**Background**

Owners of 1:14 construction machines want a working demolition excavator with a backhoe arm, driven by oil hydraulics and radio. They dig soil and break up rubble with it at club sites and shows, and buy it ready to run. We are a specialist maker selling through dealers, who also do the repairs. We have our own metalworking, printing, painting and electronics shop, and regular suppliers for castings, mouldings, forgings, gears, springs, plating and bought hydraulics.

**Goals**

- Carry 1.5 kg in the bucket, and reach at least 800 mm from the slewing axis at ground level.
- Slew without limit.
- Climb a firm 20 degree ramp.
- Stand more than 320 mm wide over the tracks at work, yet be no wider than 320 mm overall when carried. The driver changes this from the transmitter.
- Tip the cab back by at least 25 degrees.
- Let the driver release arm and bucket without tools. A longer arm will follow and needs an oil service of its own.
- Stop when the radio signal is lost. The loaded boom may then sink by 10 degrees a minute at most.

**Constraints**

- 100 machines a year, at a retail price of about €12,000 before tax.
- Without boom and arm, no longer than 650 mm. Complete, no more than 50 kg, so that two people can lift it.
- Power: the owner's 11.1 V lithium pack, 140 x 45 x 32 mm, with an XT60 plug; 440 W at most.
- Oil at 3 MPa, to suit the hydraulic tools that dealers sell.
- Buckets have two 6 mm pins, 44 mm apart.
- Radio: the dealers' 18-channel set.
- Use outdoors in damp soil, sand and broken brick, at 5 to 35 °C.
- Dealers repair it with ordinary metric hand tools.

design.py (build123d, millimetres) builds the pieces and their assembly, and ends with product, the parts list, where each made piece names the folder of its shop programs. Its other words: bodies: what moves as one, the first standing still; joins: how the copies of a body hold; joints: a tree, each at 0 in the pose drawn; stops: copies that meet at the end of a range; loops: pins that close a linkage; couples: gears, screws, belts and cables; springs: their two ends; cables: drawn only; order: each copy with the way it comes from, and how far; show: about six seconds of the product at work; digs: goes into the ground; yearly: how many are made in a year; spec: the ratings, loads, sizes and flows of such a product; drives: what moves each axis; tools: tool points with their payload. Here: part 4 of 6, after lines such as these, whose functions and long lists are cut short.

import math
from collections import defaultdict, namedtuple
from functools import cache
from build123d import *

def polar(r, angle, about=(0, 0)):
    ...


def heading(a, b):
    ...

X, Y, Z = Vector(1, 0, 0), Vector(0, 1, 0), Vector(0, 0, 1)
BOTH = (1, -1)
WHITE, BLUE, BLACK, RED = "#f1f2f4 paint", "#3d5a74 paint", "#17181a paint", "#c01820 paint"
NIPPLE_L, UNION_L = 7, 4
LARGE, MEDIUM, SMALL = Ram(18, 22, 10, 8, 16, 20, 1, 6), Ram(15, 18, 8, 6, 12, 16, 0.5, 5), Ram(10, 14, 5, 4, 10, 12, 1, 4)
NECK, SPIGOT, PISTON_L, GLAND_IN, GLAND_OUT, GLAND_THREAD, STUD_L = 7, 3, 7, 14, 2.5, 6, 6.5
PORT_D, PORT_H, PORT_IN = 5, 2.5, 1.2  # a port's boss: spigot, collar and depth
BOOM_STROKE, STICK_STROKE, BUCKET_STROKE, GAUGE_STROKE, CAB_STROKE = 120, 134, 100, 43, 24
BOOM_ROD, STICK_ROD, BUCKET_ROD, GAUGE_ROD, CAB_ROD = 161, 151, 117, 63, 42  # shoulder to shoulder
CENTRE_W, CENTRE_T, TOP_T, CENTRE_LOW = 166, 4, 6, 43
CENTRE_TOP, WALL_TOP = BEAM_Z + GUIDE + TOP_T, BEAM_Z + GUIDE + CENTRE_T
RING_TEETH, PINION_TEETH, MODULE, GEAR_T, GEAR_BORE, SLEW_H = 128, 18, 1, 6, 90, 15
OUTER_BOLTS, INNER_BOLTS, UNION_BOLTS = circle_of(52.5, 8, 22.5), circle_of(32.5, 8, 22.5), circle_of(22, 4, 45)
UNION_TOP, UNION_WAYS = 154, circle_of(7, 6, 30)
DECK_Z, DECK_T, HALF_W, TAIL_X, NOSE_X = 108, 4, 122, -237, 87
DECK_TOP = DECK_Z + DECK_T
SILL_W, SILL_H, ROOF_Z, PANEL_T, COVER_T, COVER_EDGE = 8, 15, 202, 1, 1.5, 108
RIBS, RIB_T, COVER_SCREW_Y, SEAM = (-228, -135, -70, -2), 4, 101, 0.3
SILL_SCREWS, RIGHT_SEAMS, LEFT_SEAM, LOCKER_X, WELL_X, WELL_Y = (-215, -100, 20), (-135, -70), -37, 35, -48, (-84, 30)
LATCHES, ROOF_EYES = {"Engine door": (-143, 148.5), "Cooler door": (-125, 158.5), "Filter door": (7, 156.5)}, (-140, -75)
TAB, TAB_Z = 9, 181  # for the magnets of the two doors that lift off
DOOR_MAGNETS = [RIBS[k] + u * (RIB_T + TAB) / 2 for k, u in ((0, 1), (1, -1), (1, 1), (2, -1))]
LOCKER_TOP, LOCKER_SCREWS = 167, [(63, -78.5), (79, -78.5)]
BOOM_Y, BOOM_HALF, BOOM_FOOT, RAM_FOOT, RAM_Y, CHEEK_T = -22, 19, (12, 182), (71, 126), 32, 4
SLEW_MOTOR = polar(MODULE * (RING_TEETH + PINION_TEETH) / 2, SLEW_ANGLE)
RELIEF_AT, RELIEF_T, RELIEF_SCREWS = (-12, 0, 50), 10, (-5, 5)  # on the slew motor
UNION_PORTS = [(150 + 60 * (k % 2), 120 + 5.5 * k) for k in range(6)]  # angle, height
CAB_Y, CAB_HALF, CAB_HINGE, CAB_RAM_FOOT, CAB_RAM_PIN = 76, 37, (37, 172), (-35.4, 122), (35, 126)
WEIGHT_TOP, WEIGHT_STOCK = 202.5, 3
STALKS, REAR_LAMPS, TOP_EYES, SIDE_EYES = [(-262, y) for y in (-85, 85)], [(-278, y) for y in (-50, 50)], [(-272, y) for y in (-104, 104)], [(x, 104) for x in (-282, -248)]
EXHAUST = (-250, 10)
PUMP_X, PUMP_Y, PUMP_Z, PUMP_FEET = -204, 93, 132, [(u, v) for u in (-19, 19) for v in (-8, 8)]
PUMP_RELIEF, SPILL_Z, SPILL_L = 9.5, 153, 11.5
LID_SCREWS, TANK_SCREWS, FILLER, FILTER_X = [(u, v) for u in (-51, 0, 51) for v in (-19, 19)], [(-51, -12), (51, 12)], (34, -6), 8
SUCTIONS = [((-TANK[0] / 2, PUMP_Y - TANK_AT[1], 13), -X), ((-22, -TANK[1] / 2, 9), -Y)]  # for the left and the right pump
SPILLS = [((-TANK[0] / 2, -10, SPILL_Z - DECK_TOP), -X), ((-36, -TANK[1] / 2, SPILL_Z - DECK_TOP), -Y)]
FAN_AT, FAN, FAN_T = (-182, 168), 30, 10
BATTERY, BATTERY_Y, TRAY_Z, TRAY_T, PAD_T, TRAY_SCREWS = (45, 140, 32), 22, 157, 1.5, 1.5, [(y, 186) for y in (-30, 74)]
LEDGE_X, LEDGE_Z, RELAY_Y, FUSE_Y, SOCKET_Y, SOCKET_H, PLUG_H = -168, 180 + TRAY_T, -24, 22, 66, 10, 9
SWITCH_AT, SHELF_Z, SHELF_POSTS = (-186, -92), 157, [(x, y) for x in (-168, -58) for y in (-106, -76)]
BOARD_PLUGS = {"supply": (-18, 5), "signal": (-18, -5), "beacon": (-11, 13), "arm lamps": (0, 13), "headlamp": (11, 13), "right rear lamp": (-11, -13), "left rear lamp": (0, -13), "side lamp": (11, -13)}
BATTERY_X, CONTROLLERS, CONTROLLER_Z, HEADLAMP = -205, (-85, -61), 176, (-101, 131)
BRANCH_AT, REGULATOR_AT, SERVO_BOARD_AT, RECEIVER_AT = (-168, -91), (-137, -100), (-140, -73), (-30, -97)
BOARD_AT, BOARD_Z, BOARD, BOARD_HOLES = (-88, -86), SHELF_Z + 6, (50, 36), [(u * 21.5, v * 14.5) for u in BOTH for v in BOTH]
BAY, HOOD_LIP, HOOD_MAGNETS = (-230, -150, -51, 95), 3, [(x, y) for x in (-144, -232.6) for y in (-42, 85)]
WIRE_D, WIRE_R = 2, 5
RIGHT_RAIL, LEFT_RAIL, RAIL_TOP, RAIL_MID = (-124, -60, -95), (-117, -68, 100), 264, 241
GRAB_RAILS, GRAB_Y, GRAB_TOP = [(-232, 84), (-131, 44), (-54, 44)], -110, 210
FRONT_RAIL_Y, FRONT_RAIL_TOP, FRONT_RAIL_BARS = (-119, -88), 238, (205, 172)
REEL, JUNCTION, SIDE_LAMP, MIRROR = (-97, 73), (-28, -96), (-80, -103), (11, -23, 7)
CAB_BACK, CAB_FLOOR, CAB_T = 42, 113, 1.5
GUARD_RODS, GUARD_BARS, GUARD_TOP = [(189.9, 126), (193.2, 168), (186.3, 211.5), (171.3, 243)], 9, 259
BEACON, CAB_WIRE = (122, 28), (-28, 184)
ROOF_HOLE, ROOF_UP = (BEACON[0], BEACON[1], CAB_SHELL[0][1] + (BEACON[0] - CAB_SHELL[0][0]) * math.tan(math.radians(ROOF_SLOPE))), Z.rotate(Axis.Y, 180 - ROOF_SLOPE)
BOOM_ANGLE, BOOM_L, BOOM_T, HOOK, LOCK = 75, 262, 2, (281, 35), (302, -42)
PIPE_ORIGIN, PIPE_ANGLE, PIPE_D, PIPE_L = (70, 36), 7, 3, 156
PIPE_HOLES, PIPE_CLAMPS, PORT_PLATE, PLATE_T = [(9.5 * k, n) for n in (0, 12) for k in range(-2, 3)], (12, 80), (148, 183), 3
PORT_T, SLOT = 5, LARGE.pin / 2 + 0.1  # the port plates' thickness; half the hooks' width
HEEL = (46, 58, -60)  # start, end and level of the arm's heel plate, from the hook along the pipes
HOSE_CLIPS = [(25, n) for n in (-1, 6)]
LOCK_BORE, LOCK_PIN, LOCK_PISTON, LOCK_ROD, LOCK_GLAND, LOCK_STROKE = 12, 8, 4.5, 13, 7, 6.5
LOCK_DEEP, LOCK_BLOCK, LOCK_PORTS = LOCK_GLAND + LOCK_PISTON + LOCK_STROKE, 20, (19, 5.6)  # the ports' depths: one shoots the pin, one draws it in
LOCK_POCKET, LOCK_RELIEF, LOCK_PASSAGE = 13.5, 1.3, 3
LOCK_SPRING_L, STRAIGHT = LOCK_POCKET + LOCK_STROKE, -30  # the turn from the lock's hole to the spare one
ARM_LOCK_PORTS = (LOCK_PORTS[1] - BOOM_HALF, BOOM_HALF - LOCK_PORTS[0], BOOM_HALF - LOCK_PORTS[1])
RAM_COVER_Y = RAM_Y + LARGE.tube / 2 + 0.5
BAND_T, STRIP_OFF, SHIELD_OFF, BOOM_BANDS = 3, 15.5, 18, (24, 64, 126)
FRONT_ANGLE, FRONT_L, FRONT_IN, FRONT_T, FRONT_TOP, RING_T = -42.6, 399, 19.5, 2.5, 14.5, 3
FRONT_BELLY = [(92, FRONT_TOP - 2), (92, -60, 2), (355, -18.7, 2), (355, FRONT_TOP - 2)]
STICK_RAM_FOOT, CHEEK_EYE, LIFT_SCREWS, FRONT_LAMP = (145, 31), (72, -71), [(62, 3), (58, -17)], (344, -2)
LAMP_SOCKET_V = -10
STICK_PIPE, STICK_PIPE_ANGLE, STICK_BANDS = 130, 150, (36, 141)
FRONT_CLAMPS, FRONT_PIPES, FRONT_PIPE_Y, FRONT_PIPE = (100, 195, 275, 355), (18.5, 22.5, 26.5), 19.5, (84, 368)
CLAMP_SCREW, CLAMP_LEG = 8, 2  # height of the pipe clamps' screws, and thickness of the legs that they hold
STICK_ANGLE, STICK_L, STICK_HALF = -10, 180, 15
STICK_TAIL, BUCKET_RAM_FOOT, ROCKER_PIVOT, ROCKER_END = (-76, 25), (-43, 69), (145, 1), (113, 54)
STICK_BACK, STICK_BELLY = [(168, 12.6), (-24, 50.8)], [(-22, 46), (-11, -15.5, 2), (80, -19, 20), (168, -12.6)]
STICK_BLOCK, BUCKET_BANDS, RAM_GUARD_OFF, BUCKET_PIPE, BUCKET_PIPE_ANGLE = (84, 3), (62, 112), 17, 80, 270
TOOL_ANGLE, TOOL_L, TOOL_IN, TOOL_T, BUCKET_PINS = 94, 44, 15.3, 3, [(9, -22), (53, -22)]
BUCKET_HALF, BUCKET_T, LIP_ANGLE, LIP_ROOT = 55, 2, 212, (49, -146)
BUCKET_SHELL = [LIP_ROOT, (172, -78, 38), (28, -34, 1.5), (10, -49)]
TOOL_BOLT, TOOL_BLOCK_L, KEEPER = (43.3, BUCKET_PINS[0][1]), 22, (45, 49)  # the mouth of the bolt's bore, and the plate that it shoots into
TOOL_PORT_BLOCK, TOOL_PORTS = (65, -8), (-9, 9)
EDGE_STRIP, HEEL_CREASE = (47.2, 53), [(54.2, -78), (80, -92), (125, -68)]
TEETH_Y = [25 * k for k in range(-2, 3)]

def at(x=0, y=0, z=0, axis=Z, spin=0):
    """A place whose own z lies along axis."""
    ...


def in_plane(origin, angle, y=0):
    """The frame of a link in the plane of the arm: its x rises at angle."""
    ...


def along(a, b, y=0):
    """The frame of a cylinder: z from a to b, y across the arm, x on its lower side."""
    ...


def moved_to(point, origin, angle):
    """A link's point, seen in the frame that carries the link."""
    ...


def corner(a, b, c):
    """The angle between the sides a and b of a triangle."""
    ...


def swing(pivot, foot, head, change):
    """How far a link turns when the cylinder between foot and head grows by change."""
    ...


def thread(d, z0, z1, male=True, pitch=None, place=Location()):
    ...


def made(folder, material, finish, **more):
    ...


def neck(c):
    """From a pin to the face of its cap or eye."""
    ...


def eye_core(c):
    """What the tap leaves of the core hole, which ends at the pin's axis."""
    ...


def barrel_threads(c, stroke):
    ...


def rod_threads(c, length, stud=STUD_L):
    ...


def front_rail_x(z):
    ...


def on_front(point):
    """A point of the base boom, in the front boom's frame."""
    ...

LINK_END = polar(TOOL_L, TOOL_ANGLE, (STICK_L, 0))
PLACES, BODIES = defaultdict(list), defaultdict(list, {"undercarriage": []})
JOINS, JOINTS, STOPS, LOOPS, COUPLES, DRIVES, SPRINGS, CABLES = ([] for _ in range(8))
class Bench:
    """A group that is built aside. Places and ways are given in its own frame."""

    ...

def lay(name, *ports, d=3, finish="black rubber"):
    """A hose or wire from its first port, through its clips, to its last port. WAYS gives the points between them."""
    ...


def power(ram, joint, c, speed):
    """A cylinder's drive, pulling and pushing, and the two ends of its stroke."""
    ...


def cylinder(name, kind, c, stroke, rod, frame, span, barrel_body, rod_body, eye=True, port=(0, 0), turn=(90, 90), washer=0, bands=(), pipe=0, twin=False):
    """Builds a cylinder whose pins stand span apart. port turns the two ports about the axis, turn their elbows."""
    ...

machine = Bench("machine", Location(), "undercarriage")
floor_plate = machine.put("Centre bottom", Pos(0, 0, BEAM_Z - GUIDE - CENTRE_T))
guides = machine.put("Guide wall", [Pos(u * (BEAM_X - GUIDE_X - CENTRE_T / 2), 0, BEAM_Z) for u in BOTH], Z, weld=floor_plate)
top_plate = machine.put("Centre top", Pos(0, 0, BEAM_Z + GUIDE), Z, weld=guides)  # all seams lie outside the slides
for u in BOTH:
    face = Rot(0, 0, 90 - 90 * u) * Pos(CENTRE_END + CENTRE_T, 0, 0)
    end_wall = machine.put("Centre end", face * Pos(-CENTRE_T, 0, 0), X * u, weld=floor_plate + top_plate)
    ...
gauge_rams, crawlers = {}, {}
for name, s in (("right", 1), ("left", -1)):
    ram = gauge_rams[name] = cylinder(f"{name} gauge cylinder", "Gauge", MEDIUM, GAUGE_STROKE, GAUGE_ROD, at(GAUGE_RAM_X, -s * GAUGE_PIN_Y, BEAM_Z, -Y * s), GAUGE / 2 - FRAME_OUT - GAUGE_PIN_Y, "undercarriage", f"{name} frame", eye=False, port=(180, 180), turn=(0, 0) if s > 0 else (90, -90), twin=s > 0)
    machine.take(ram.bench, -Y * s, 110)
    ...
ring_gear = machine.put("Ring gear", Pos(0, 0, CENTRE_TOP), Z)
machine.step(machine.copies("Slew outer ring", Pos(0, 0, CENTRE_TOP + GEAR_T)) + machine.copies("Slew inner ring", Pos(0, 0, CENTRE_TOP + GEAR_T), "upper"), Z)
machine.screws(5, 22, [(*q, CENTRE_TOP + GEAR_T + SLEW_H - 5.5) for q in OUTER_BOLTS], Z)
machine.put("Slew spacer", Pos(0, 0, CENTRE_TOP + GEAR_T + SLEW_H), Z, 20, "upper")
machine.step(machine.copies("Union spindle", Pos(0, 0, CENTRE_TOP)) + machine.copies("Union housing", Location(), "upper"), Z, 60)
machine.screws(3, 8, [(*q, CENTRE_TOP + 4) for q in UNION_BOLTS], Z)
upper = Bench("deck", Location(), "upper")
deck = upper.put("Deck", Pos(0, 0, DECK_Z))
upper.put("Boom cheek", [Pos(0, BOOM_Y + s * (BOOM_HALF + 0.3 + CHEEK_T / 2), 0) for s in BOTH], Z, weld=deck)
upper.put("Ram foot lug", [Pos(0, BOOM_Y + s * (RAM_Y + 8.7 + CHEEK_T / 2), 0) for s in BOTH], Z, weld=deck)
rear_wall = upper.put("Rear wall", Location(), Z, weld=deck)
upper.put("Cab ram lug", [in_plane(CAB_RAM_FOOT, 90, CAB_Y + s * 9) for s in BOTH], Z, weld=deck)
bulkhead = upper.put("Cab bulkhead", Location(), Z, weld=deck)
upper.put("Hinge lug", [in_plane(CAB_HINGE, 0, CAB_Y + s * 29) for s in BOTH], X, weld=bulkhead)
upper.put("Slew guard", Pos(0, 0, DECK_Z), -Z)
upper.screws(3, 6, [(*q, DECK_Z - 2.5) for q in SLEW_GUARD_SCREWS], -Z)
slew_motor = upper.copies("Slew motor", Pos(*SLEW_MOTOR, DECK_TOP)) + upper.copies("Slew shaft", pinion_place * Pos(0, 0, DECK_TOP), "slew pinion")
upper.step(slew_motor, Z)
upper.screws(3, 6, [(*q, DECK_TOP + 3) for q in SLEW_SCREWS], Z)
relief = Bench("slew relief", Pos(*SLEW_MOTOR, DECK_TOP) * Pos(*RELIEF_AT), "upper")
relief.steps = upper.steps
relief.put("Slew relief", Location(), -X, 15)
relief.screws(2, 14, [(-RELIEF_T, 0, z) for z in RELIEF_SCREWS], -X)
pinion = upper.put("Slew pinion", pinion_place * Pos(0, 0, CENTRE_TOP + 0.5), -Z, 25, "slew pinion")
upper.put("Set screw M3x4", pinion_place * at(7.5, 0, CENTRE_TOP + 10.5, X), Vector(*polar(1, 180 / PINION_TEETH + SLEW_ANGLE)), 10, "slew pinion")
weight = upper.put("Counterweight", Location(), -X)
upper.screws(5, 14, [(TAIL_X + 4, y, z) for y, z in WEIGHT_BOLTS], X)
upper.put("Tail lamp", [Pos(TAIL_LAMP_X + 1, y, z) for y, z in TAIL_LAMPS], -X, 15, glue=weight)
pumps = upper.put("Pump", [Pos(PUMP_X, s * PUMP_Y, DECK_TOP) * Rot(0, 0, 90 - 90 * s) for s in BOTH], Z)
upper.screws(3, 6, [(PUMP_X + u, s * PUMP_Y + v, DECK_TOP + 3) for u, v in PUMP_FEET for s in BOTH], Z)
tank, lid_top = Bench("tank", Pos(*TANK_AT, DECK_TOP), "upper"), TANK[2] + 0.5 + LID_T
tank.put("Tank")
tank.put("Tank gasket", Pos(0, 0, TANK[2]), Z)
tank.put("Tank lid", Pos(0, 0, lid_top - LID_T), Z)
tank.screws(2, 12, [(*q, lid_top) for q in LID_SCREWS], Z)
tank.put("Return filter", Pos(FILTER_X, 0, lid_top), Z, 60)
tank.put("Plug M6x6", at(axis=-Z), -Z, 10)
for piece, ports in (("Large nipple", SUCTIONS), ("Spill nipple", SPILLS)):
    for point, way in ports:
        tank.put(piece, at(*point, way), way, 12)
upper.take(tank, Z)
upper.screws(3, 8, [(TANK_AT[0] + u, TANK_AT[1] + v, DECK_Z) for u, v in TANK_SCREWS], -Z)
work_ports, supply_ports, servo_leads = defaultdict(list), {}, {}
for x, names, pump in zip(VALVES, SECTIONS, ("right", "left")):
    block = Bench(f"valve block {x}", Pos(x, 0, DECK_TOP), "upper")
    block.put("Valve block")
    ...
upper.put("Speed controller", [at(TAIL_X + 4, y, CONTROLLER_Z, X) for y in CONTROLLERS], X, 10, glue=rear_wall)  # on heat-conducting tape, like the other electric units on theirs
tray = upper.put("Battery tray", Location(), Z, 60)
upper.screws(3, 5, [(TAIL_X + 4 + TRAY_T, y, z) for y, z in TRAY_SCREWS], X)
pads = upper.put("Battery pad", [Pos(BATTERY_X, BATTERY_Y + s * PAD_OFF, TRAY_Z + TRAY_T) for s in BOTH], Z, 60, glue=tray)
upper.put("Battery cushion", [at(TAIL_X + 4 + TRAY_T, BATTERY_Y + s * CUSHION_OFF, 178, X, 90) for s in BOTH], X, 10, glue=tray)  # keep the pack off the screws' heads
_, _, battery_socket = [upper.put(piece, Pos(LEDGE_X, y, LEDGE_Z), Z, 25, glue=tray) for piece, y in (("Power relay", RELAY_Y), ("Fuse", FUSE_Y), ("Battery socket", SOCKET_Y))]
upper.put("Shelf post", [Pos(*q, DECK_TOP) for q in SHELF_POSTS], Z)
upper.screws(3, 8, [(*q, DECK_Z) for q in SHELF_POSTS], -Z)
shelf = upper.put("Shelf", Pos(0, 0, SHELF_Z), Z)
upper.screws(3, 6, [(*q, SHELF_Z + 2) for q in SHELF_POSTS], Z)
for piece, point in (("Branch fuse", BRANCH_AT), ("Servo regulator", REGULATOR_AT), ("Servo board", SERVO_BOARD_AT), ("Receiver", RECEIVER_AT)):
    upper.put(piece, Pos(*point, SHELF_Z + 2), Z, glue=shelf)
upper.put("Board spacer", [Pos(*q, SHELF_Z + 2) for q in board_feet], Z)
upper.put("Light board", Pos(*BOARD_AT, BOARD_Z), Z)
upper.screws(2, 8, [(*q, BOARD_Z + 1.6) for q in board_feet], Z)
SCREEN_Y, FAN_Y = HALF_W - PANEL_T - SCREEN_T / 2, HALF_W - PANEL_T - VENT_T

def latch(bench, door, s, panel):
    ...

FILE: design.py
def side_wall(s):
    """Sill, ribs and fixed panels of one side; the right one's panels are turned round."""
    wall, turn = Bench(f"side wall {s}", Location(), "upper"), Rot(0, 0, 90 - 90 * s)
    base = wall.put("Left sill" if s > 0 else "Right sill", Pos(0, s * (HALF_W - SILL_W / 2), DECK_TOP))
    ribs = wall.put("Wall rib", [Pos(x, 0, 0) * turn for x in RIBS], Z, weld=base)
    if s > 0:  # these doors hide nothing that is serviced, and do not open
        panels = {door: wall.put(door, turn, Y, weld=behind) for door, behind in (("Cooler door", ribs[:3]), ("Filter door", ribs[3:]))}
        screens = [wall.put(piece, Pos(0, SCREEN_Y, 0), -Y, 5, glue=panels["Cooler door"]) for piece in ("Vent screen", "Cooler screen", "Louvre screen")]
        wall.put("Fan", at(FAN_AT[0], FAN_Y, FAN_AT[1], -Y), -Y, 15, glue=screens[0])  # draws air across pumps and tank
        for door, panel in panels.items():
            latch(wall, door, s, panel)
    else:
        wall.put("Short grab rail", Pos(GRAB_RAILS[2][0], GRAB_Y, 0), Z, weld=wall.put("Front door", turn, -Y, weld=ribs[2:]))
        tabs = [wall.put("Magnet tab", Pos(x, PANEL_T - HALF_W, TAB_Z), -Y, 10, weld=[ribs[rib]]) for x, rib in zip(DOOR_MAGNETS, (0, 1, 1, 2))]
        for x, tab in zip(DOOR_MAGNETS, tabs):
            wall.put("Magnet 5x3", at(x, PANEL_T - HALF_W, TAB_Z, Y), -Y, 10, glue=tab)
    upper.take(wall, Y * s)
    upper.screws(3, 10, [(x, s * (HALF_W - SILL_W / 2), DECK_Z) for x in SILL_SCREWS], -Z)


def lift_off_door(piece, rail, eye):
    """Behind it lie a gauge and the electrics."""
    door = Bench(piece.lower(), Location(), piece.lower())
    panel = door.put(piece, Rot(0, 0, 180))
    door.put("Long grab rail" if rail[1] > 50 else "Short grab rail", Pos(rail[0], GRAB_Y, 0), Z, weld=panel)
    door.put("Roof eye", Pos(eye, GRAB_Y, ROOF_Z), Z, weld=panel)
    if piece in LATCHES:
        door.put("Engine screen", Pos(0, -SCREEN_Y, 0), Y, 5, glue=panel)
        latch(door, piece, -1, panel)
    door.joint(door.body, "slide", "upper", (eye, -HALF_W, TAB_Z), -Y, range=[0, 30], loose=True)
    return door


cab = Bench("cab", Pos(0, CAB_Y, 0), "cab")
cab_floor = cab.put("Cab floor")
cab_shell = cab.put("Cab shell", Location(), Z, weld=cab_floor)
cab_sides = [cab.put("Cab side", Pos(0, s * (CAB_HALF - CAB_T / 2), 0), Y * s, weld=cab_floor + cab_shell) for s in BOTH]
cab_door = cab.put("Cab door", Pos(0, CAB_HALF + 0.5, 0), Y, weld=cab_sides[0])
cab.put("Door hinge", Pos(97 - WIRE_D / 2, CAB_HALF + WIRE_D / 2, 146), Y, 10, solder=cab_sides[0])
cab.put("Hinge lug", [in_plane(CAB_HINGE, 180, s * 25.7) for s in BOTH], -X, weld=cab_shell)
cab.put("Cab lug", [in_plane(CAB_RAM_PIN, 180, s * 9) for s in BOTH], -X, weld=cab_shell)
cab.put("Cab handrail", Pos(0, CAB_HALF + 1, 0), Y, solder=cab_sides[0] + cab_door)
for point, way in (((CAB_BACK, *CAB_WIRE), -X), (ROOF_HOLE, ROOF_UP)):
    cab.put("Wire bush", at(*point, way), way, 5, glue=cab_shell)
cab.put("Rear pane", Location(), X, 150, glue=cab_shell)
for s, wall in zip(BOTH, cab_sides):
    cab.put("Side pane", Pos(0, s * (CAB_HALF - CAB_T - 0.5), 0), -Z, 8, glue=wall)
cab.put("Seat", Location(), X, 130, glue=cab_floor)
cab.put("Windscreen", Location(), X, 30, glue=cab_sides[0] + cab_sides[1])
guard = Bench("front guard", cab.frame, "cab")
bars = guard.put("Guard bar", [Pos(0, (k - GUARD_BARS // 2) * 8.4, 0) for k in range(GUARD_BARS)])
guard.put("Guard rod", [at(x, 0, z, Y) for x, z in GUARD_RODS], Y, 80, solder=bars)
roof_guard = guard.put("Roof guard", Location(), Z, solder=bars)
guard.put("Roof guard rail", [Pos(0, s * (CAB_HALF - 4), 0) for s in BOTH], -Z, 10, weld=roof_guard, glue=cab_shell)
guard.put("Beacon", Pos(*BEACON, GUARD_TOP - 1), Z, 10, glue=roof_guard)
cab.take(guard, X, 160)


def bushed(bench, size, places, half, plates):
    """Welds bosses through a link's two plates and gives the step that presses in their bushes."""
    bosses = bench.put(f"{size} boss", [at(u, -half, v, Y) for u, v in places], Y, 45, weld=plates)
    return lambda: [bench.put(f"{size} bush", at(u, s * half, v, -Y * s), Y * s, 15, press=[boss]) for (u, v), boss in zip(places, bosses) for s in BOTH]


def lock_piston(bench, place, name, block):
    """A hydraulic lock pin, drawn shot; place is the mouth of its bore, z outward."""
    pin, gland = Bench(name, bench.frame * place * Pos(0, 0, -LOCK_GLAND), name), Bench(name + " gland", bench.frame * place * Pos(0, 0, -LOCK_GLAND), bench.body)
    way, floor = (place * Pos(0, 0, 1)).position - place.position, LOCK_GLAND - LOCK_DEEP
    bolt = pin.put("Lock pin")
    pin.stretch_on("O-ring 10x1", Pos(0, 0, -LOCK_PISTON / 2))
    spring = pin.put("Lock spring", Pos(0, 0, floor), -Z, LOCK_POCKET + 5, bench.body)
    bench.take(pin, way, 25)
    bush = gland.put("Lock gland")  # with sealant on its thread
    gland.stretch_on("O-ring 8x1", Pos(0, 0, 4.15))
    bench.take(gland, way, 20)
    SPRINGS.append({"copy": spring[0], "from": [bench.body, pin.point(0, 0, floor)], "to": [name, pin.point(0, 0, floor + LOCK_SPRING_L)]})
    pin.joint(name, "slide", bench.body, (0, 0, 0), Z, range=[-LOCK_STROKE, 0])
    STOPS.extend([{"joint": name, "at": 0, "between": bolt + bush}, {"joint": name, "at": -LOCK_STROKE, "between": bolt + block}])
    DRIVES.append({"joint": name, "by": block + bolt, "rated": 160, "peak": 340, "speed": 7})  # drawing in against the spring, and shooting


def ram_axis(bench, name, parent, point, way, ram, turn):
    """A hinge that a cylinder works: the stroke gives its range."""
    ends = [math.copysign(math.ceil(10 * abs(angle) - 0.01) / 10, angle) for angle in map(turn, ram.travel)]
    bench.joint(name, "hinge", parent, point, way, range=sorted(ends), holds_by=ram.piston + ram.barrel)  # it is the oil that the valve shuts in between them
    STOPS.extend({"joint": name, "at": end, "between": ram.piston + stop} for end, stop in zip(ends, (ram.cap, ram.gland)))


def hang(ram, name, c, speed, parent, child, span):
    """The two joints of a cylinder that swings on its base pin, and the loop that its rod closes."""
    ram.bench.joint(f"{name} barrel", "hinge", parent, (0, 0, 0), Y)
    ram.bench.joint(f"{name} cylinder", "slide", f"{name} barrel", (0, 0, 0), Z, moves=f"{name} rod", range=ram.travel)
    power(ram, f"{name} cylinder", c, speed)
    LOOPS.append({"between": [f"{name} rod", child], "at": ram.bench.point(0, 0, span), "axis": [0, 1, 0]})


# Base boom
boom = Bench("base boom", in_plane(BOOM_FOOT, BOOM_ANGLE, BOOM_Y), "boom")
pipes = Bench("pipes", boom.frame * in_plane(PIPE_ORIGIN, PIPE_ANGLE), "boom")
pipes.steps = boom.steps
sides = boom.put("Boom side", Pos(0, BOOM_T / 2 - BOOM_HALF, 0))
skins = boom.put("Boom belly", Location(), Y, weld=sides) + boom.put("Boom back", Location(), Y, weld=sides)
sides += boom.put("Boom side", Pos(0, BOOM_HALF - BOOM_T / 2, 0), Y, weld=skins)
bush_boom = bushed(boom, "Large", [(0, 0), (BOOM_L, 0)], BOOM_HALF, sides)
lock_block = boom.put("Arm lock block", in_plane(LOCK, 0), -Z, weld=sides)
pipe_clamps = pipes.put("Pipe clamp", [Pos(s, 0, 0) for s in PIPE_CLAMPS], Z, weld=sides)
port_plate = pipes.put("Boom port plate", Pos(PORT_PLATE[0], 0, 0), Z, weld=sides)
pipes.put("Port guard", Pos(PORT_PLATE[0], 0, 18), X, solder=port_plate)
sockets = pipes.put("Coupling socket", [at(PORT_PLATE[0] + PORT_T, y, n, X) for y, n in PIPE_HOLES], X, 10)

tubes = pipes.put("Boom pipe", [at(UNION_L, y, n, X) for y, n in PIPE_HOLES], -X, 160)
for tube, socket, union in zip(tubes, sockets, pipes.put("Pipe union", [at(0, y, n, X) for y, n in PIPE_HOLES], -X, 10)):
    JOINS.extend([[tube, socket, "glue"], [tube, union, "solder"]])  # retaining compound spares the socket's seals the heat
for s, clamp in zip(PIPE_CLAMPS, pipe_clamps):
    pipes.put("Hose bush", [at(s + PLATE_T, u * y, n, X) for y, n in HOSE_CLIPS for u in BOTH], X, 6, glue=[clamp])
bush_boom()
for s, name in ((1, "left arm lock"), (-1, "right arm lock")):
    lock_piston(boom, at(LOCK[0], s * BOOM_HALF, LOCK[1], Y * s), name, lock_block)
arm_lock_ports = [boom.elbow(at(LOCK[0], y, LOCK[1] - LOCK_BLOCK / 2, -Z, 180)) for y in ARM_LOCK_PORTS]

head = polar(BOOM_L, BOOM_ANGLE, BOOM_FOOT)
boom_span, boom_rams = math.dist(head, RAM_FOOT), []
for s, name in ((1, "left boom"), (-1, "right boom")):
    frame = along(head, RAM_FOOT, BOOM_Y + s * RAM_Y) * Rot(0, 0, 180)  # x looks forward
    ram = cylinder(f"{name} cylinder", "Boom", LARGE, BOOM_STROKE, BOOM_ROD, frame, boom_span, f"{name} barrel", f"{name} rod", port=(180, 180), turn=(90, -90), washer=1.5, bands=BOOM_BANDS)
    ram.bench.put("Ram strip", Location(), X, 10, glue=ram.bands)
    shield = Bench(f"{name} shield", frame * Pos(0, 0, boom_span - neck(LARGE)), f"{name} rod")
    shield.put("Rod shield", Location(), X, weld=shield.put("Shield foot"))
    ram.bench.take(shield, Z, 150)
    ram.bench.put("Large eye", Pos(0, 0, boom_span), Z, 12, f"{name} rod", glue=ram.rod)
    hang(ram, name, LARGE, 30, "boom", "upper", boom_span)
    boom_rams.append(ram)

# Front boom; it comes off with the lock pins drawn in, but counts to the boom's body
arm = Bench("arm", boom.frame * in_plane(HOOK, FRONT_ANGLE), "boom")
ports = Bench("arm ports", pipes.frame, "boom")
ports.steps = arm.steps
wall = FRONT_IN + FRONT_T
cheeks = arm.put("Front boom side", Pos(0, FRONT_T / 2 - wall, 0))
belly = arm.put("Front boom belly", Location(), Y, weld=cheeks)
arm_top = arm.put("Front boom top", Location(), Z, weld=cheeks + belly)
heel_plate = arm.put("Heel plate", in_plane((0, 0), PIPE_ANGLE - FRONT_ANGLE) * Pos(0, 0, HEEL[2] + 0.02), Y, weld=cheeks)
cheeks += arm.put("Front boom side", Pos(0, wall - FRONT_T / 2, 0), Y, weld=belly + arm_top + heel_plate)
arm.put("Stick ram lug", [Pos(0, s * 13, 0) for s in BOTH], Z, weld=arm_top)
slope = heading(*FRONT_BELLY[1:3])
eye_place = in_plane(polar(54, slope, FRONT_BELLY[1]), slope)
arm.put("Belly eye", eye_place * Pos(0, 0, -1.5), -Z, weld=arm.put("Belly pad", eye_place, -Z, weld=belly))
brackets, clamps = [], {}
for s, cheek in zip((-1, 1), cheeks):
    arm.put("Large ring", [at(u, s * wall, v, Y * s) for u, v in ((0, 0), (FRONT_L, 0))], Y * s, weld=[cheek])
    arm.put("Lock ring", at(on_front(LOCK)[0], s * wall, on_front(LOCK)[1], Y * s), Y * s, weld=[cheek])
    brackets += ports.put("Port bracket", Pos(0, s * (wall + 1.25), 0), Y * s, weld=[cheek])
arm_plate = ports.put("Arm port plate", Pos(PORT_PLATE[1], 0, 0), -X, weld=brackets)
ports.put("Port guard", Pos(PORT_PLATE[1], 0, 18), X, solder=arm_plate)
ports.put("Coupling plug", [at(PORT_PLATE[1], y, n, X) for y, n in PIPE_HOLES if n or abs(y) != 9.5], -X, 15)  # two sockets stay shut: they serve the high-reach arm
for s in BOTH:
    arm.put("Lifting plate", Pos(0, s * (wall + 2), 0), Y * s)
    arm.screws(2, 6, [(u, s * (wall + 4), v) for u, v in LIFT_SCREWS], Y * s)
    clamps[s] = arm.put("Arm pipe clamp", [Pos(u, s * FRONT_PIPE_Y, 0) * Rot(0, 0, 90 - 90 * s) for u in FRONT_CLAMPS], Z)
    arm.screws(2, 4, [(u, s * (wall + CLAMP_LEG), CLAMP_SCREW) for u in FRONT_CLAMPS], Y * s)
    arm.put("Work lamp", at(FRONT_LAMP[0], s * wall, FRONT_LAMP[1], Y * s), Y * s)
arm.put("Lamp socket", at(FRONT_BELLY[0][0], 0, LAMP_SOCKET_V, -X), -X, 10, glue=belly)
arm.pin(8, 50, 0, 0, s=-1)

# Stick
stick = Bench("stick", arm.frame * in_plane((FRONT_L, 0), STICK_ANGLE), "stick")
plates = stick.put("Stick side", Pos(0, BOOM_T / 2 - STICK_HALF, 0))
skins = stick.put("Stick belly", Location(), Y, weld=plates) + stick.put("Stick back", in_plane(STICK_BACK[0], heading(*STICK_BACK)), Y, weld=plates)
skins += stick.put("Tail plate", in_plane((-88, 39), 59), Y, weld=plates)
plates += stick.put("Stick side", Pos(0, STICK_HALF - BOOM_T / 2, 0), Y, weld=skins)
for s, plate in zip((-1, 1), plates):
    for piece, (u, v) in (("Large ring", STICK_TAIL), ("Small ring", BUCKET_RAM_FOOT)):
        stick.put(piece, at(u, s * (STICK_HALF - BOOM_T), v, -Y * s), -Z if v < 50 else Z, 30, weld=[plate])
for step in [bushed(stick, "Large", [(0, 0)], BOOM_HALF, plates), bushed(stick, "Small", [ROCKER_PIVOT, (STICK_L, 0)], STICK_HALF, plates)]:
    step()
for s in BOTH:
    stick.put("Hose block", at(STICK_BLOCK[0], s * STICK_HALF, STICK_BLOCK[1], Y * s), Y * s)
    stick.screws(2, 8, [(STICK_BLOCK[0], s * (STICK_HALF + 6), STICK_BLOCK[1])], Y * s)
    for u in BOTH:
        stick.put("Nipple", [at(STICK_BLOCK[0] + 10 * u, s * (STICK_HALF + 3), STICK_BLOCK[1] + v, X * u) for v in (-6, 6)], X * u, 10)

# Tool coupler, linkage and bucket cylinder
tool = Bench("tool coupler", stick.frame * in_plane((STICK_L, 0), TOOL_ANGLE), "bucket")
tool_block = tool.put("Tool lock block", in_plane(TOOL_BOLT, 0))
jaws = [tool.put("Coupler cheek", Pos(0, s * (TOOL_IN + TOOL_T / 2), 0), Y * s, weld=tool_block)[0] for s in BOTH]
tool.put("Tool port block", in_plane(TOOL_PORT_BLOCK, 0), X, weld=jaws)
lock_piston(tool, at(TOOL_BOLT[0], 0, TOOL_BOLT[1], X), "tool lock", tool_block)
tool_ports = [tool.elbow(at(TOOL_BOLT[0] - depth, 0, TOOL_BOLT[1] + LOCK_BLOCK / 2, Z, spin)) for depth, spin in zip(LOCK_PORTS, (30, 0))]
u, v = TOOL_PORT_BLOCK
tool.put("Nipple", [Pos(u, y, v + 6) for y in TOOL_PORTS], Z, 10)
tool_ports += [tool.via((u, y, v + 6 + NIPPLE_L), Z) for y in TOOL_PORTS]
tool.put("Tool coupling", [at(u, y, v - 6, -Z) for y in TOOL_PORTS], -Z, 10)  # shut while the bucket is on
stick.take(tool, X)
stick.pin(6, 37, STICK_L, 0, s=-1, body="bucket")
stick.put("Tool link", in_plane(ROCKER_END, heading(ROCKER_END, LINK_END)), -X, body="tool link")
stick.pin(6, 37, *LINK_END, s=-1, body="bucket")
bucket_span = math.dist(BUCKET_RAM_FOOT, ROCKER_END)
bucket_ram = cylinder("bucket cylinder", "Bucket", MEDIUM, BUCKET_STROKE, BUCKET_ROD, stick.frame * along(BUCKET_RAM_FOOT, ROCKER_END), bucket_span, "bucket barrel", "bucket rod", port=(180, BUCKET_PIPE_ANGLE), turn=(-90, -90), bands=BUCKET_BANDS, pipe=BUCKET_PIPE)
bucket_ram.bench.put("Ram guard", Location(), -X, 15, glue=bucket_ram.bands)
stick.take(bucket_ram.bench, Z)
stick.pin(6, 30, *BUCKET_RAM_FOOT, s=-1)
for s in BOTH:
    stick.put("Rocker", in_plane(ROCKER_PIVOT, heading(ROCKER_PIVOT, ROCKER_END), s * (TOOL_IN + 2)), Y * s, body="rockers")
for point in (ROCKER_PIVOT, ROCKER_END):
    stick.pin(6, 39, *point, s=-1, body="rockers")
tail = moved_to(STICK_TAIL, (FRONT_L, 0), STICK_ANGLE)
stick_span = math.dist(STICK_RAM_FOOT, tail)
stick_ram = cylinder("stick cylinder", "Stick", LARGE, STICK_STROKE, STICK_ROD, arm.frame * along(STICK_RAM_FOOT, tail), stick_span, "stick barrel", "stick rod", port=(180, STICK_PIPE_ANGLE), turn=(-90, -90), bands=STICK_BANDS, pipe=STICK_PIPE)
arm.take(stick_ram.bench, Z)
arm.pin(8, 30, *STICK_RAM_FOOT, s=-1)
for s in BOTH:
    tubes = arm.put("Arm pipe", [at(FRONT_PIPE[0] + UNION_L, s * FRONT_PIPE_Y, v, X) for v in FRONT_PIPES], X, 300, glue=clamps[s])  # the glue is wicked in once the unions are soldered
    for end, way in zip(FRONT_PIPE, (X, -X)):
        for tube, v in zip(tubes, FRONT_PIPES):
            arm.put("Pipe union", at(end, s * FRONT_PIPE_Y, v, way), -way, 8, solder=[tube])
arm.take(stick, X, 130)
arm.pin(8, 50, FRONT_L, 0, s=-1)
arm.pin(8, 30, *tail, s=-1, body="stick")

# Bucket; it comes off with the bolt drawn in, but counts to the coupler's body
bucket, lip = Bench("bucket", tool.frame, "bucket"), in_plane(LIP_ROOT, LIP_ANGLE)
shell = bucket.put("Bucket shell")
blade = bucket.put("Bucket lip", lip, -X, weld=shell)
bucket.put("Bucket lug", [Pos(0, s * (TOOL_IN + 0.3 + 1.5 * TOOL_T), 0) for s in BOTH], Z, weld=shell)
bucket.put("Keeper plate", Location(), Z, weld=shell)
for s in BOTH:
    bucket.put("Edge strip", Pos(0, s * sum(EDGE_STRIP) / 2, 0), Y * s, 15, weld=shell)
    flank = bucket.put("Bucket side", Pos(0, s * (BUCKET_HALF - BUCKET_T / 2), 0), Y * s, weld=shell + blade)
    for piece in ("Side cutter", "Side wear plate"):
        bucket.put(piece, Pos(0, s * (BUCKET_HALF + 0.5), 0), Y * s, weld=flank)
floor_way, roof_way = heading(*BUCKET_SHELL[:2]), heading(*BUCKET_SHELL[1:3])
heel_r = BUCKET_SHELL[1][2] + 1.5
heel = polar(heel_r * math.tan(math.radians(roof_way - floor_way) / 2), floor_way + 180, BUCKET_SHELL[1])
for point, angle in [(polar(10.5 * k, floor_way + 180, heel), floor_way) for k in range(4, 0, -1)] + [(polar(heel_r, floor_way - 90 + 15 * k, polar(heel_r, floor_way + 90, heel)), floor_way + 15 * k) for k in range(7)]:
    bucket.put("Wear strip", in_plane(point, angle + 180), Vector(polar(1, angle - 90)[0], 0, polar(1, angle - 90)[1]), 10, weld=shell)
bucket.put("Tooth", [lip * Pos(28, y * 0.99, 0) for y in TEETH_Y], (lip * Pos(1, 0, 0)).position - lip.position, 20, solder=blade)  # silver solder


def bucket_turn(change):
    """How far the tool turns when its cylinder grows by change."""
    end = polar(math.dist(ROCKER_PIVOT, ROCKER_END), heading(ROCKER_PIVOT, ROCKER_END) - swing(ROCKER_PIVOT, BUCKET_RAM_FOOT, ROCKER_END, change), ROCKER_PIVOT)
    return TOOL_ANGLE - heading((STICK_L, 0), end) + corner(math.dist((STICK_L, 0), end), TOOL_L, math.dist(ROCKER_END, LINK_END))


# Axes: the cylinders' strokes give boom -5 to 90, stick 0 to 113, bucket -13 to 150 and cab 0 to 30 degrees.
# With the stick in past 85 the curled bucket meets the front boom, and the pump's relief valve opens.
machine.joint("slew", "hinge", "undercarriage", (0, 0, DECK_Z), Z, moves="upper")
machine.joint("slew pinion", "hinge", "upper", (*SLEW_MOTOR, DECK_Z), Z)
COUPLES.append({"follows": "slew pinion", "drive": "slew", "ratio": RING_TEETH / PINION_TEETH, "between": pinion + ring_gear})
ram_axis(boom, "boom", "upper", (0, 0, 0), Y, boom_rams[0], lambda change: -swing(BOOM_FOOT, RAM_FOOT, head, change))
ram_axis(stick, "stick", "boom", (0, 0, 0), Y, stick_ram, lambda change: swing((FRONT_L, 0), STICK_RAM_FOOT, tail, change))
ram_axis(tool, "bucket", "stick", (0, 0, 0), Y, bucket_ram, bucket_turn)
stick.joint("rockers", "hinge", "stick", (ROCKER_PIVOT[0], 0, ROCKER_PIVOT[1]), Y)
stick.joint("tool link", "hinge", "rockers", (ROCKER_END[0], 0, ROCKER_END[1]), Y)
LOOPS.append({"between": ["tool link", "bucket"], "at": tool.point(TOOL_L, 0, 0), "axis": [0, 1, 0]})
hang(stick_ram, "stick", LARGE, 45, "boom", "stick", stick_span)
hang(bucket_ram, "bucket", MEDIUM, 40, "stick", "rockers", bucket_span)
cab_span = math.dist(CAB_RAM_FOOT, CAB_RAM_PIN)
cab_ram = cylinder("cab cylinder", "Cab", SMALL, CAB_STROKE, CAB_ROD, along(CAB_RAM_FOOT, CAB_RAM_PIN, CAB_Y), cab_span, "cab barrel", "cab rod", port=(180, 180), turn=(-90, -135))
ram_axis(cab, "cab", "upper", (CAB_HINGE[0], 0, CAB_HINGE[1]), -Y, cab_ram, lambda change: swing(CAB_HINGE, CAB_RAM_FOOT, CAB_RAM_PIN, change))
hang(cab_ram, "cab", SMALL, 8, "upper", "cab", cab_span)
DRIVES.append({"joint": "slew", "by": slew_motor, "rated": 2.9, "peak": 3.1, "speed": 55})  # 60 and 65 % of 4.75 N m without losses

# The upper body is finished on the bench as far as the slew bolts allow, then set on the undercarriage
for ram, s in zip(boom_rams, BOTH):  # first, while a driver reaches the screws of their foot pins from both sides
    upper.take(ram.bench, X)
    upper.pin(8, 26, *RAM_FOOT, BOOM_Y + s * RAM_Y, s=-s)
upper.take(cab_ram.bench, path=[[0, 0, 3], [110, 0, 0]])
upper.pin(4, 21, *CAB_RAM_FOOT, CAB_Y)
upper.take(cab, X)
upper.pin(4, 21, *CAB_RAM_PIN, CAB_Y, body="cab", far=36)
upper.pin(4, 61, *CAB_HINGE, CAB_Y, far=16)
for s in BOTH:
    side_wall(s)
machine.take(upper, Z, 80)
upper.steps = machine.steps
upper.screws(5, 16, [(*q, DECK_TOP) for q in INNER_BOLTS], Z)
upper.take(boom, Z)
upper.pin(8, 47, *BOOM_FOOT, BOOM_Y, s=-1, then=Z * 60)
boom.steps = machine.steps
for s, plate in zip((-1, 1), sides):
    boom.put("Ram cover", at(BOOM_L, s * RAM_COVER_Y, 0, Y * s), Y * s, 30, glue=[plate])
boom.pin(8, 91, BOOM_L, 0, s=-1)
locker = upper.put("Locker", Location(), X, 100)
upper.screws(3, 6, [(*q, DECK_TOP + 3) for q in LOCKER_SCREWS], Z)
upper.put("Headlamp", at(NOSE_X + 3, *HEADLAMP, X), X, 10, glue=locker)
for y in FRONT_RAIL_Y:
    rail = Bench(f"front rail {y}", Pos(0, y, 0), "upper")
    loop = rail.put("Front rail", glue=locker)
    rungs = [rail.put(piece, Pos(0, 0, z), Y, solder=loop)[0] for piece, z in zip(("Front knee rail", "Front foot rail"), FRONT_RAIL_BARS)]
    rail.put("Front post", Pos(59, 0, 0), Y, solder=rungs)
    if y == FRONT_RAIL_Y[0]:
        root = Pos(front_rail_x(153) + 1.46, 0, 153)
        rail.put("Mirror", root * Pos(*MIRROR), Z, 15, glue=rail.put("Mirror stalk", root, -Y, solder=loop))
    upper.take(rail, path=[[0, 0, 8], [40, 0, 0]])
top = Bench("rear cover", Pos(0, 0, ROOF_Z), "upper")
top.put("Rear cover")
top.put("Main switch", Pos(*SWITCH_AT, 0), Z, 20)
top.put("Switch nut", Pos(*SWITCH_AT, -COVER_T - 2), -Z, 20)
upper.take(top, Z)
top = Bench("front cover", Location(), "upper")
front_cover = top.put("Front cover", Pos(0, 0, ROOF_Z))
loop = top.put("Right rail", Pos(0, RIGHT_RAIL[2], 0), Z, solder=front_cover)
rungs = top.put("Right knee rail", [Pos(0, RIGHT_RAIL[2], z) for z in (RAIL_MID, 2 * RAIL_MID - RAIL_TOP)], Y, solder=loop)
top.put("Rail post", Pos(-104, RIGHT_RAIL[2], RAIL_MID), Y, solder=rungs[:1] + loop)
top.put("Rail post", Pos(-104, RIGHT_RAIL[2], 2 * RAIL_MID - RAIL_TOP), Y, solder=rungs)
loop = top.put("Left rail", Pos(0, LEFT_RAIL[2], 0), Z, solder=front_cover)
rungs = top.put("Left knee rail", Pos(0, LEFT_RAIL[2], RAIL_MID + 8), Y, solder=loop)
top.put("Rail post", Pos(-89, LEFT_RAIL[2], RAIL_MID + 8), Y, solder=rungs + loop)
top.put("Hose reel", Pos(*REEL, ROOF_Z), Z, glue=front_cover)
top.put("Spray box", Pos(*JUNCTION, ROOF_Z), Z, glue=front_cover)
top.put("Work lamp", Pos(*SIDE_LAMP, ROOF_Z) * Rot(0, 0, -90), Z)
upper.take(top, path=[[0, 0, 10], [-80, 0, 50]])
upper.screws(2, 6, [(x, s * COVER_SCREW_Y, ROOF_Z) for x in RIBS for s in BOTH], Z)
tank.steps = upper.steps
tank.put("Breather", Pos(*FILLER, lid_top), Z, 70)
for piece, rail, eye in zip(("Engine door", "Tank door"), GRAB_RAILS, ROOF_EYES):
    upper.take(lift_off_door(piece, rail, eye), -Y, 30)
pack = Bench("pack", Pos(BATTERY_X, BATTERY_Y, TRAY_Z + TRAY_T + PAD_T), "upper")
pack.put("Battery strap", Location(), Y, 90, glue=pack.put("Battery", rests=pads))  # the pads' hooks hold the pack too
upper.take(pack, Z, 70)
upper.put("Battery plug", Pos(LEDGE_X, SOCKET_Y, LEDGE_Z), Z, 30, press=battery_socket)
hood = Bench("hood", Pos(0, 0, ROOF_Z), "hood")
hood.put("Magnet 5x3", [Pos(*q, 0) for q in HOOD_MAGNETS], -Z, glue=hood.put("Engine hood"))
hood.joint("hood", "slide", "upper", (*HOOD_MAGNETS[0], 0), Z, range=[0, 40], loose=True)  # lifts off its magnets, for the battery and the main fuse
upper.take(hood, Z)
upper.put("Antenna stalk", [Pos(*q, WEIGHT_TOP) for q in STALKS], Z)
upper.put("Exhaust stack", Pos(*EXHAUST, WEIGHT_TOP), Z)
upper.put("Work lamp", [Pos(*q, WEIGHT_TOP) * Rot(0, 0, 180) for q in REAR_LAMPS], Z)
upper.put("Eye bolt", [Pos(*q, WEIGHT_TOP) for q in TOP_EYES], Z)
for s in BOTH:
    upper.put("Eye bolt", [at(x, s * 122.4, z, Y * s) for x, z in SIDE_EYES], Y * s)

# With the lock pins drawn in, the arm slides home: its bar into the hooks, its heel plate onto the horns, its plugs into the sockets. The bucket comes last
machine.take(arm, pipes.way(X), 90, aside={name: [0, -s * LOCK_STROKE, 0] for s, body in ((1, "left arm lock"), (-1, "right arm lock")) for name in BODIES[body]})
machine.take(bucket, tool.way(-Z), 40, aside={name: tool.way(X * -LOCK_STROKE) for name in BODIES["tool lock"]})
bucket.steps = machine.steps
for point in BUCKET_PINS:  # fitted through hook and seat once; from then on the bucket is hooked on by its front pin and swung home
    bucket.pin(6, 44, *point, s=-1)


# Points along the hoses and wires; the bows under the covers are the slack for lowering the boom. A body's name goes before the first point that it carries
WAYS = {
    "left suction": [[]],
    "left pressure": [[(-171, 89, 141), (-154, 61, 157)]],
    "left return": [[(-97, 40, 175)]],
    "right suction": [[(-128, 19, 120), (-131, -43, 120), (-148, -74, 122)]],
    "right pressure": [[(-154, -20, 153)]],
    "right return": [[]],
    "left travel A": [[(-132, 28, 167), (-43, 14, 148)]],
    "left travel A below": [[(-28, 84, 57), (-73, 87, 45)]],
    "right travel A": [[(-44, 25, 153)]],
    "right travel A below": [[(-41, -84, 56), ("right frame", -109, -81, 37)]],
    "gauge A": [[(-40, 28, 152)]],
    "gauge A below": [[(-16, 10, 48), (-28, -12, 57)]],
    "gauge A across": [[(-32, 40, 72)]],
    "slew A": [[]],
    "cab A": [[(-123, 57, 162), (-60, 56, 136)]],
    "left boom A": [[(-72, -45, 168), (-49, -8, 173)], [], [(50, 10, 380)]],
    "right boom A": [[(-71, 21, 179), (-46, -35, 176)], [], [(50, -54, 380)]],
    "stick A": [[(-76, -33, 198), (-39, -21, 183)]],
    "bucket A": [[(-172, 26, 170), (-53, -11, 184)]],
    "high reach A": [[(-107, -34, 188), (-42, -14, 185)]],
    "tool lock A": [[(-84, 19, 196), (-13, -21, 183), ("boom", -10, -2, 233)]],
    "tool lines A": [[(-157, -68, 193), (-44, -42, 184)]],
    "stick A arch": [[]],
    "bucket A arch": [[]],
    "bucket A loop": [[("stick", 350, 1, 751), (306, 0, 743), (303, -13, 736)]],
    "tool lock A arch": [[]],
    "tool lock A loop": [[("stick", 385, -1, 741), (419, -2, 708)]],
    "tool lock A at the tool": [[(511, 2, 708), (528, 5, 727), ("bucket", 456, 6, 789), (520, -14, 826), (541, -19, 813), (543, -15, 790)]],
    "tool lines A arch": [[]],
    "tool lines A loop": [[("stick", 384, -43, 740), (419, -42, 708)]],
    "tool lines A at the tool": [[(521, -56, 694), (531, -54, 710), ("bucket", 458, -45, 808)]],
    "left travel B": [[(-134, 14, 166)]],
    "left travel B below": [[(-42, 82, 58), ("left frame", -103, 87, 37)]],
    "right travel B": [[(-58, 1, 160)]],
    "right travel B below": [[(-15, -70, 64), ("right frame", -88, -89, 38)]],
    "gauge B": [[(-69, 26, 164), (-48, -1, 156)]],
    "gauge B below": [[(7, -5, 60), (-12, -66, 68)]],
    "gauge B across": [[(1, 6, 55)]],
    "slew B": [[(-43, -49, 163)]],
    "cab B": [[(-108, 48, 160), ("cab barrel", -34, 71, 144)]],
    "left boom B": [[(-83, -17, 174), (-80, 23, 186), (-46, 10, 178)], [], [(47, 13, 384), (51, 6, 317)]],
    "right boom B": [[(-63, 22, 171), (-52, -37, 167), (-23, -44, 195)], [], [(47, -57, 384), (51, -50, 317)]],
    "stick B": [[(-76, -60, 182), (-43, -26, 192)]],
    "bucket B": [[(-66, 22, 157), (-57, -12, 159)]],
    "high reach B": [[(-51, -34, 183), (-7, -14, 166), ("boom", -10, -32, 233)]],
    "tool lock B": [[(-83, -72, 184), (-59, -19, 174)]],
    "tool lines B": [[(-116, -22, 168), (-109, -77, 175), (-56, -48, 181)]],
    "stick B arch": [[(82, -27, 540)]],
    "bucket B arch": [[]],
    "bucket B loop": [[(356, -40, 696), ("stick", 366, -62, 755), (340, -46, 751)]],
    "tool lock B arch": [[]],
    "tool lock B loop": [[(361, 3, 694), ("stick", 433, 1, 707)]],
    "tool lock B at the tool": [[(513, 7, 707), (522, 7, 719), ("bucket", 452, -1, 795), (523, -22, 824), (541, -24, 812)]],
    "tool lines B arch": [[]],
    "tool lines B loop": [[(361, -47, 694), ("stick", 433, -45, 707)]],
    "tool lines B at the tool": [[(487, -41, 723), (513, -49, 701), (526, -48, 714), ("bucket", 452, -42, 800)]],
    "arm lock A": [[(-70, 0, 159), (-33, -22, 180), ("boom", 1, -21, 215), (32, -32, 332), (79, -13, 338), (117, -20, 436)]],
    "arm lock B right": [[(-102, 4, 163), (-34, -21, 171), ("boom", 52, -28, 330), (94, -33, 360), (95, -14, 433)]],
    "arm lock B left": [[(-129, -8, 165), (-35, -17, 180), ("boom", 56, -16, 338), (107, -37, 394), (91, -26, 438)]],
    "spray hose": [[(-208, -71, 209), (-88, -71, 253), (-71, -75, 258)]],
    "left spill": [[(-195, 77, 153)]],
    "right spill": [[(-159, -32, 169), (-154, 22, 187)]],
    "battery minus": [[(-189, 70, 219)]],
    "relay": [[]],
    "stop input": [[]],
    "fan": [[(-200, -45, 155), (-183, 2, 155), (-175, 58, 167), (-171, 102, 178)]],
    "receiver": [[]],
    "battery plus": [[(-189, 62, 219)]],
    "fuse": [[]],
    "main switch": [[(-154, -59, 181)]],
    "main switch return": [[]],
    "right controller plus": [[(-144, -30, 189), (-166, -55, 195)]],
    "right controller minus": [[(-169, -48, 197)]],
    "right pump motor": [[(-205, -68, 159), (-230, -14, 142), (-218, -1, 130)]],
    "right throttle": [[]],
    "left controller plus": [[(-146, -63, 191)]],
    "left controller minus": [[(-146, 28, 194), (-169, -50, 194)]],
    "left pump motor": [[(-205, -44, 154), (-221, -14, 149)]],
    "left throttle": [[]],
    "branch fuse": [[(-151, -9, 181)]],
    "regulator plus": [[(-165, -93, 193), (-149, -97, 192)]],
    "regulator minus": [[]],
    "servo supply": [[(-118, -102, 195), (-119, -83, 196)]],
    "board supply": [[]],
    "board signal": [[]],
    "tool lines servo": [[]],
    "bucket servo": [[]],
    "tool lock servo": [[]],
    "arm lock servo": [[]],
    "left travel servo": [[]],
    "cab servo": [[]],
    "slew servo": [[]],
    "high reach servo": [[]],
    "boom servo": [[(-115, -52, 185)]],
    "stick servo": [[(-69, -13, 171)]],
    "right travel servo": [[(-80, -32, 175)]],
    "gauge servo": [[]],
    "beacon": [[(8, 13, 194)], [(56, 59, 238), (120, 103, 246)]],
    "headlamp": [[(-24, -82, 156)]],
    "side lamp": [[]],
    "right rear lamp": [[(-171, -69, 173), (-260, -51, 148)]],
    "left rear lamp": [[(-258, 39, 138)]],
    "arm lamps": [[(-36, -24, 175), ("boom", 7, -22, 222), (16, -24, 283), (115, -17, 409), (110, -35, 490)]],
    "left arm lamp": [[(330, -17, 637)]],
    "right arm lamp": [[(322, -25, 612)]],
}
# ---------------------------------------------------------------- oil lines
pump_port = lambda s, dz: upper.via((PUMP_X + 22, s * PUMP_Y, PUMP_Z + dz), X)
tank_port = lambda point, way: tank.via(Vector(point) + way * 9, way)
for s, name, suction, spill, x in zip(BOTH, ("left", "right"), SUCTIONS, SPILLS, (4, -4)):
    feed, drain = supply_ports[name]
    lay(f"{name} suction", tank_port(*suction), pump_port(s, -7), d=8, finish="#d8d4c0 plastic")
    lay(f"{name} pressure", pump_port(s, 8), feed, d=4)
    lay(f"{name} spill", upper.via((PUMP_X, s * (PUMP_Y + PUMP_RELIEF - SPILL_L), SPILL_Z), -Y * s), tank_port(*spill), d=4)
    lay(f"{name} return", drain, tank.via((FILTER_X + x, -16, lid_top + 11), -Y), d=4)

union_top = [upper.via((*polar(25.5, angle), z), (*polar(1, angle), 0)) for angle, z in UNION_PORTS]
union_foot = [machine.via((*q, CENTRE_TOP - TOP_T - 4), -Z) for q in UNION_WAYS]
slew_ports = [relief.via((-RELIEF_T - NIPPLE_L, y, 0), -X) for y in (-5, 5)]
pipe_foot = lambda y, n: pipes.via((0, y, n), -X)
plug_head = lambda y, n: pipes.via((PORT_PLATE[1] + 10, y, n), X)
arm_pipe = lambda end, s, k: arm.via((FRONT_PIPE[end], s * FRONT_PIPE_Y, FRONT_PIPES[k]), X * (2 * end - 1))
block_port = lambda u, s, k: stick.via((STICK_BLOCK[0] + (10 + NIPPLE_L) * u, s * (STICK_HALF + 3), STICK_BLOCK[1] + 12 * k - 6), X * u)
for k, (line, s) in enumerate(zip("AB", BOTH)):  # line A pushes a cylinder out, line B draws it in
    ram_port = lambda ram: (ram.head_port, ram.rod_port)[k]
    for name, top, foot in (("left travel", 4, 1), ("right travel", 0, 3), ("gauge", 2, 5)):
        lay(f"{name} {line}", work_ports[name][k], union_top[top + k])
        lay(f"{name} {line} below", union_foot[(foot + k) % 6], ram_port(gauge_rams["right"])[0] if name == "gauge" else crawlers[name.split()[0]][1][k])
    lay(f"gauge {line} across", ram_port(gauge_rams["right"])[1], ram_port(gauge_rams["left"]))
    lay(f"slew {line}", work_ports["slew"][k], slew_ports[k])
    lay(f"cab {line}", work_ports["cab"][k], ram_port(cab_ram))
    for j, (ram, u, name) in enumerate(zip(boom_rams, BOTH, ("left", "right"))):
        clips = [pipes.via((clamp + PLATE_T * end, u * HOSE_CLIPS[k][0], HOSE_CLIPS[k][1]), X) for clamp, end in zip(PIPE_CLAMPS, (0, 1))]
        lay(f"{name} boom {line}", work_ports["boom"][2 * k + j], *clips, ram_port(ram))
    for name, y, n in (("stick", 0, 12 * k), ("bucket", 9.5 * s, 12), ("high reach", 9.5 * s, 0), ("tool lock", 19, 12 * k), ("tool lines", -19, 12 * k)):
        lay(f"{name} {line}", work_ports[name][k], pipe_foot(y, n))
    lay(f"stick {line} arch", plug_head(0, 12 * k), ram_port(stick_ram))
    lay(f"bucket {line} arch", plug_head(9.5 * s, 12), arm_pipe(0, s, 2))
    lay(f"bucket {line} loop", arm_pipe(1, s, 2), ram_port(bucket_ram))
    for name, u, port in (("tool lock", 1, tool_ports[k]), ("tool lines", -1, tool_ports[2 + k])):
        lay(f"{name} {line} arch", plug_head(19 * u, 12 * k), arm_pipe(0, u, k))
        lay(f"{name} {line} loop", arm_pipe(1, u, k), block_port(-1, u, k))
        lay(f"{name} {line} at the tool", block_port(1, u, k), port)

for name, port, lock in zip(("arm lock A", "arm lock B right", "arm lock B left"), work_ports["arm lock"], (1, 0, 2)):
    lay(name, port, arm_lock_ports[lock])
lay("spray hose", upper.via((STALKS[0][0], STALKS[0][1] + 2.6, WEIGHT_TOP + 4), Y), upper.via((JUNCTION[0] - 19, JUNCTION[1], ROOF_Z + 26), -X))

# ---------------------------------------------------------------- wiring
RED_WIRE, BLACK_WIRE = "#c01820 plastic", "black plastic"
SIGNAL = dict(d=1.5, finish="#e07818 plastic")
pole = lambda y: upper.via((BATTERY_X - 2, SOCKET_Y + y, TRAY_Z + TRAY_T + PAD_T + BATTERY[2]), Z)
plug_pole = lambda y: upper.via((LEDGE_X, SOCKET_Y + y, LEDGE_Z + SOCKET_H + PLUG_H), Z)
ledge_end = lambda y, half, z=6: upper.via((LEDGE_X, y + half, LEDGE_Z + z), Y * half)
socket_side = lambda y: upper.via((LEDGE_X + 7, SOCKET_Y + y, LEDGE_Z + 2), X)
relay_side = lambda y, z: upper.via((LEDGE_X + 9, RELAY_Y + y, LEDGE_Z + z), X)
switch_tag = lambda x, y: upper.via((SWITCH_AT[0] + x, SWITCH_AT[1] + y, ROOF_Z - 14), -Z)
controller = lambda k, y, z: upper.via((TAIL_X + 15, CONTROLLERS[k] + y, CONTROLLER_Z + z), X)
branch_fuse = lambda y: upper.via((BRANCH_AT[0], BRANCH_AT[1] + y, SHELF_Z + 14), Z)
regulator = lambda x, y: upper.via((REGULATOR_AT[0] + x, REGULATOR_AT[1] + y, SHELF_Z + 12), Z)
channel = lambda k: upper.via((SERVO_BOARD_AT[0] - 20 + 2.54 * k, SERVO_BOARD_AT[1] + 8, SHELF_Z + 15), Z)
servo_board = lambda x: upper.via((SERVO_BOARD_AT[0] + x, SERVO_BOARD_AT[1] - 7, SHELF_Z + 15), Z)
board_plug = lambda name: upper.via((BOARD_AT[0] + BOARD_PLUGS[name][0], BOARD_AT[1] + BOARD_PLUGS[name][1], BOARD_Z + 1.6), Z)
lay("battery plus", pole(-3.6), plug_pole(-3.6), d=4, finish=RED_WIRE)
lay("battery minus", pole(3.6), plug_pole(3.6), d=4, finish=BLACK_WIRE)
lay("fuse", ledge_end(SOCKET_Y, -10, 2.2), ledge_end(FUSE_Y, 15, 4), d=4, finish=RED_WIRE)
lay("relay", ledge_end(FUSE_Y, -15), ledge_end(RELAY_Y, 16), d=4, finish=RED_WIRE)
lay("main switch", relay_side(-12, 9), switch_tag(2, 2), **SIGNAL)
lay("main switch return", switch_tag(-2, 2), controller(0, 3, -4), d=1.5, finish=BLACK_WIRE)
lay("stop input", switch_tag(0, -2), servo_board(-18), **SIGNAL)
for k, (name, s) in enumerate((("right", -1), ("left", 1))):
    lay(f"{name} controller plus", relay_side(10 - 12 * k, 4), controller(k, -7, 13), finish=RED_WIRE)
    lay(f"{name} controller minus", socket_side(7 - 4 * k), controller(k, -1, 13 - 8 * k), finish=BLACK_WIRE)
    lay(f"{name} pump motor", controller(k, -3, -12), upper.via((PUMP_X, s * (PUMP_Y - 77), PUMP_Z + 8 * s), -Y * s), d=4, finish="#2a62b0 plastic")
    lay(f"{name} throttle", channel(k), controller(k, -8, 0), **SIGNAL)
lay("fan", controller(1, 5, -6), upper.via((FAN_AT[0] + 12, FAN_Y - FAN_T, FAN_AT[1] + 12), -Y), d=1.5, finish=RED_WIRE)
lay("branch fuse", socket_side(-5), branch_fuse(7), d=2.5, finish=RED_WIRE)
lay("regulator plus", branch_fuse(-7), regulator(-14, -3), d=2.5, finish=RED_WIRE)
lay("regulator minus", controller(0, 6, 3), regulator(-14, 3), d=2.5, finish=BLACK_WIRE)
lay("servo supply", regulator(10, -3), servo_board(12), finish=RED_WIRE)
lay("receiver", servo_board(19), upper.via((RECEIVER_AT[0] - 18, RECEIVER_AT[1], SHELF_Z + 15), Z), **SIGNAL)
lay("board supply", regulator(-8, -4), board_plug("supply"), d=1.5, finish=RED_WIRE)
lay("board signal", channel(14), board_plug("signal"), **SIGNAL)
for k, (name, lead) in enumerate(servo_leads.items(), 2):
    lay(f"{name} servo", channel(k), lead, **SIGNAL)
lamps = {"beacon": cab.via((*BEACON, GUARD_TOP - 3), -Z), "headlamp": upper.via((NOSE_X - 1, *HEADLAMP), -X), "side lamp": upper.via((*SIDE_LAMP, ROOF_Z - 2.5), -Z),
         "right rear lamp": upper.via((*REAR_LAMPS[0], WEIGHT_TOP - 2.5), -Z), "left rear lamp": upper.via((*REAR_LAMPS[1], WEIGHT_TOP - 2.5), -Z), "arm lamps": arm.via((FRONT_BELLY[0][0] - 1, 0, LAMP_SOCKET_V), -X)}
for name, lamp in lamps.items():
    lay(name, board_plug(name), *[cab.via((CAB_BACK, *CAB_WIRE), X)] * (name == "beacon"), lamp, d=1.5, finish=BLACK_WIRE)
for name, s in zip(("left", "right"), BOTH):
    lay(f"{name} arm lamp", arm.via((FRONT_BELLY[0][0] + 7, s, LAMP_SOCKET_V), X), arm.via((FRONT_LAMP[0], s * FRONT_IN, FRONT_LAMP[1]), -Y * s), d=1.5, finish=BLACK_WIRE)

PIECES = {
    "Nipple": dict(bought="hose nipple M3 for 3 mm hose, with clamp sleeve", material="brass C360", finish="nickel", grams=0.7, threads=[thread(3, 0, -3)]),
    "Twin nipple": dict(bought="Y nipple M3 for two 3 mm hoses, with clamp sleeves", material="brass C360", finish="nickel", grams=1.4, threads=[thread(3, 0, -3)]),
    "Elbow": dict(bought="banjo elbow M3 for 3 mm hose or pipe, with sealing washers and clamp sleeve", material="brass C360", finish="nickel", grams=1.2, threads=[thread(3, 0, -3)]),
    "Pipe union": dict(bought="solder union for 3 mm pipe, with nipple and clamp sleeve for 3 mm hose", material="brass C360", finish="nickel", grams=0.4),
    "Hose bush": dict(bought="cable bush for 3 mm hose, 4.5 mm hole", material="rubber", finish="black rubber", grams=0.1),
    "Wire bush": dict(bought="cable bush for 2 mm wire, 4 mm hole", material="rubber", finish="black rubber", grams=0.05),
    "Port boss": made("port_boss", "brass C360", BLUE, threads=[thread(3, PORT_H, -PORT_IN, False)]),
    "Large cap": made("large_cap", "brass C360", BLUE),
    "Large gland": made("large_gland", "brass C360", BLUE, threads=[thread(LARGE.gland, -1.6, -GLAND_THREAD, True, LARGE.pitch)]),
    "Large piston": made("large_piston", "brass C360", "brass", threads=[thread(LARGE.stud, 0, PISTON_L, False)]),
    "Large eye": made("large_eye", "brass C360", BLUE, threads=[thread(LARGE.stud, -neck(LARGE), -eye_core(LARGE), False)]),
    "Medium cap": made("medium_cap", "brass C360", BLUE),
    "Medium gland": made("medium_gland", "brass C360", BLUE, threads=[thread(MEDIUM.gland, -1.6, -GLAND_THREAD, True, MEDIUM.pitch)]),
    "Medium piston": made("medium_piston", "brass C360", "brass", threads=[thread(MEDIUM.stud, 0, PISTON_L, False)]),
    "Medium eye": made("medium_eye", "brass C360", BLUE, threads=[thread(MEDIUM.stud, -neck(MEDIUM), -eye_core(MEDIUM), False)]),
    "Small cap": made("small_cap", "brass C360", BLUE),
    "Small gland": made("small_gland", "brass C360", BLUE, threads=[thread(SMALL.gland, -1.6, -GLAND_THREAD, True, SMALL.pitch)]),
    "Small piston": made("small_piston", "brass C360", "brass", threads=[thread(SMALL.stud, 0, PISTON_L, False)]),
    "Small eye": made("small_eye", "brass C360", BLUE, threads=[thread(SMALL.stud, -neck(SMALL), -eye_core(SMALL), False)]),
    "Boom barrel": made("boom_barrel", "mild steel S235", BLUE, threads=barrel_threads(LARGE, BOOM_STROKE)),
    "Boom rod": made("boom_rod", "stainless steel 303", "polished stainless steel", threads=rod_threads(LARGE, BOOM_ROD, 8)),
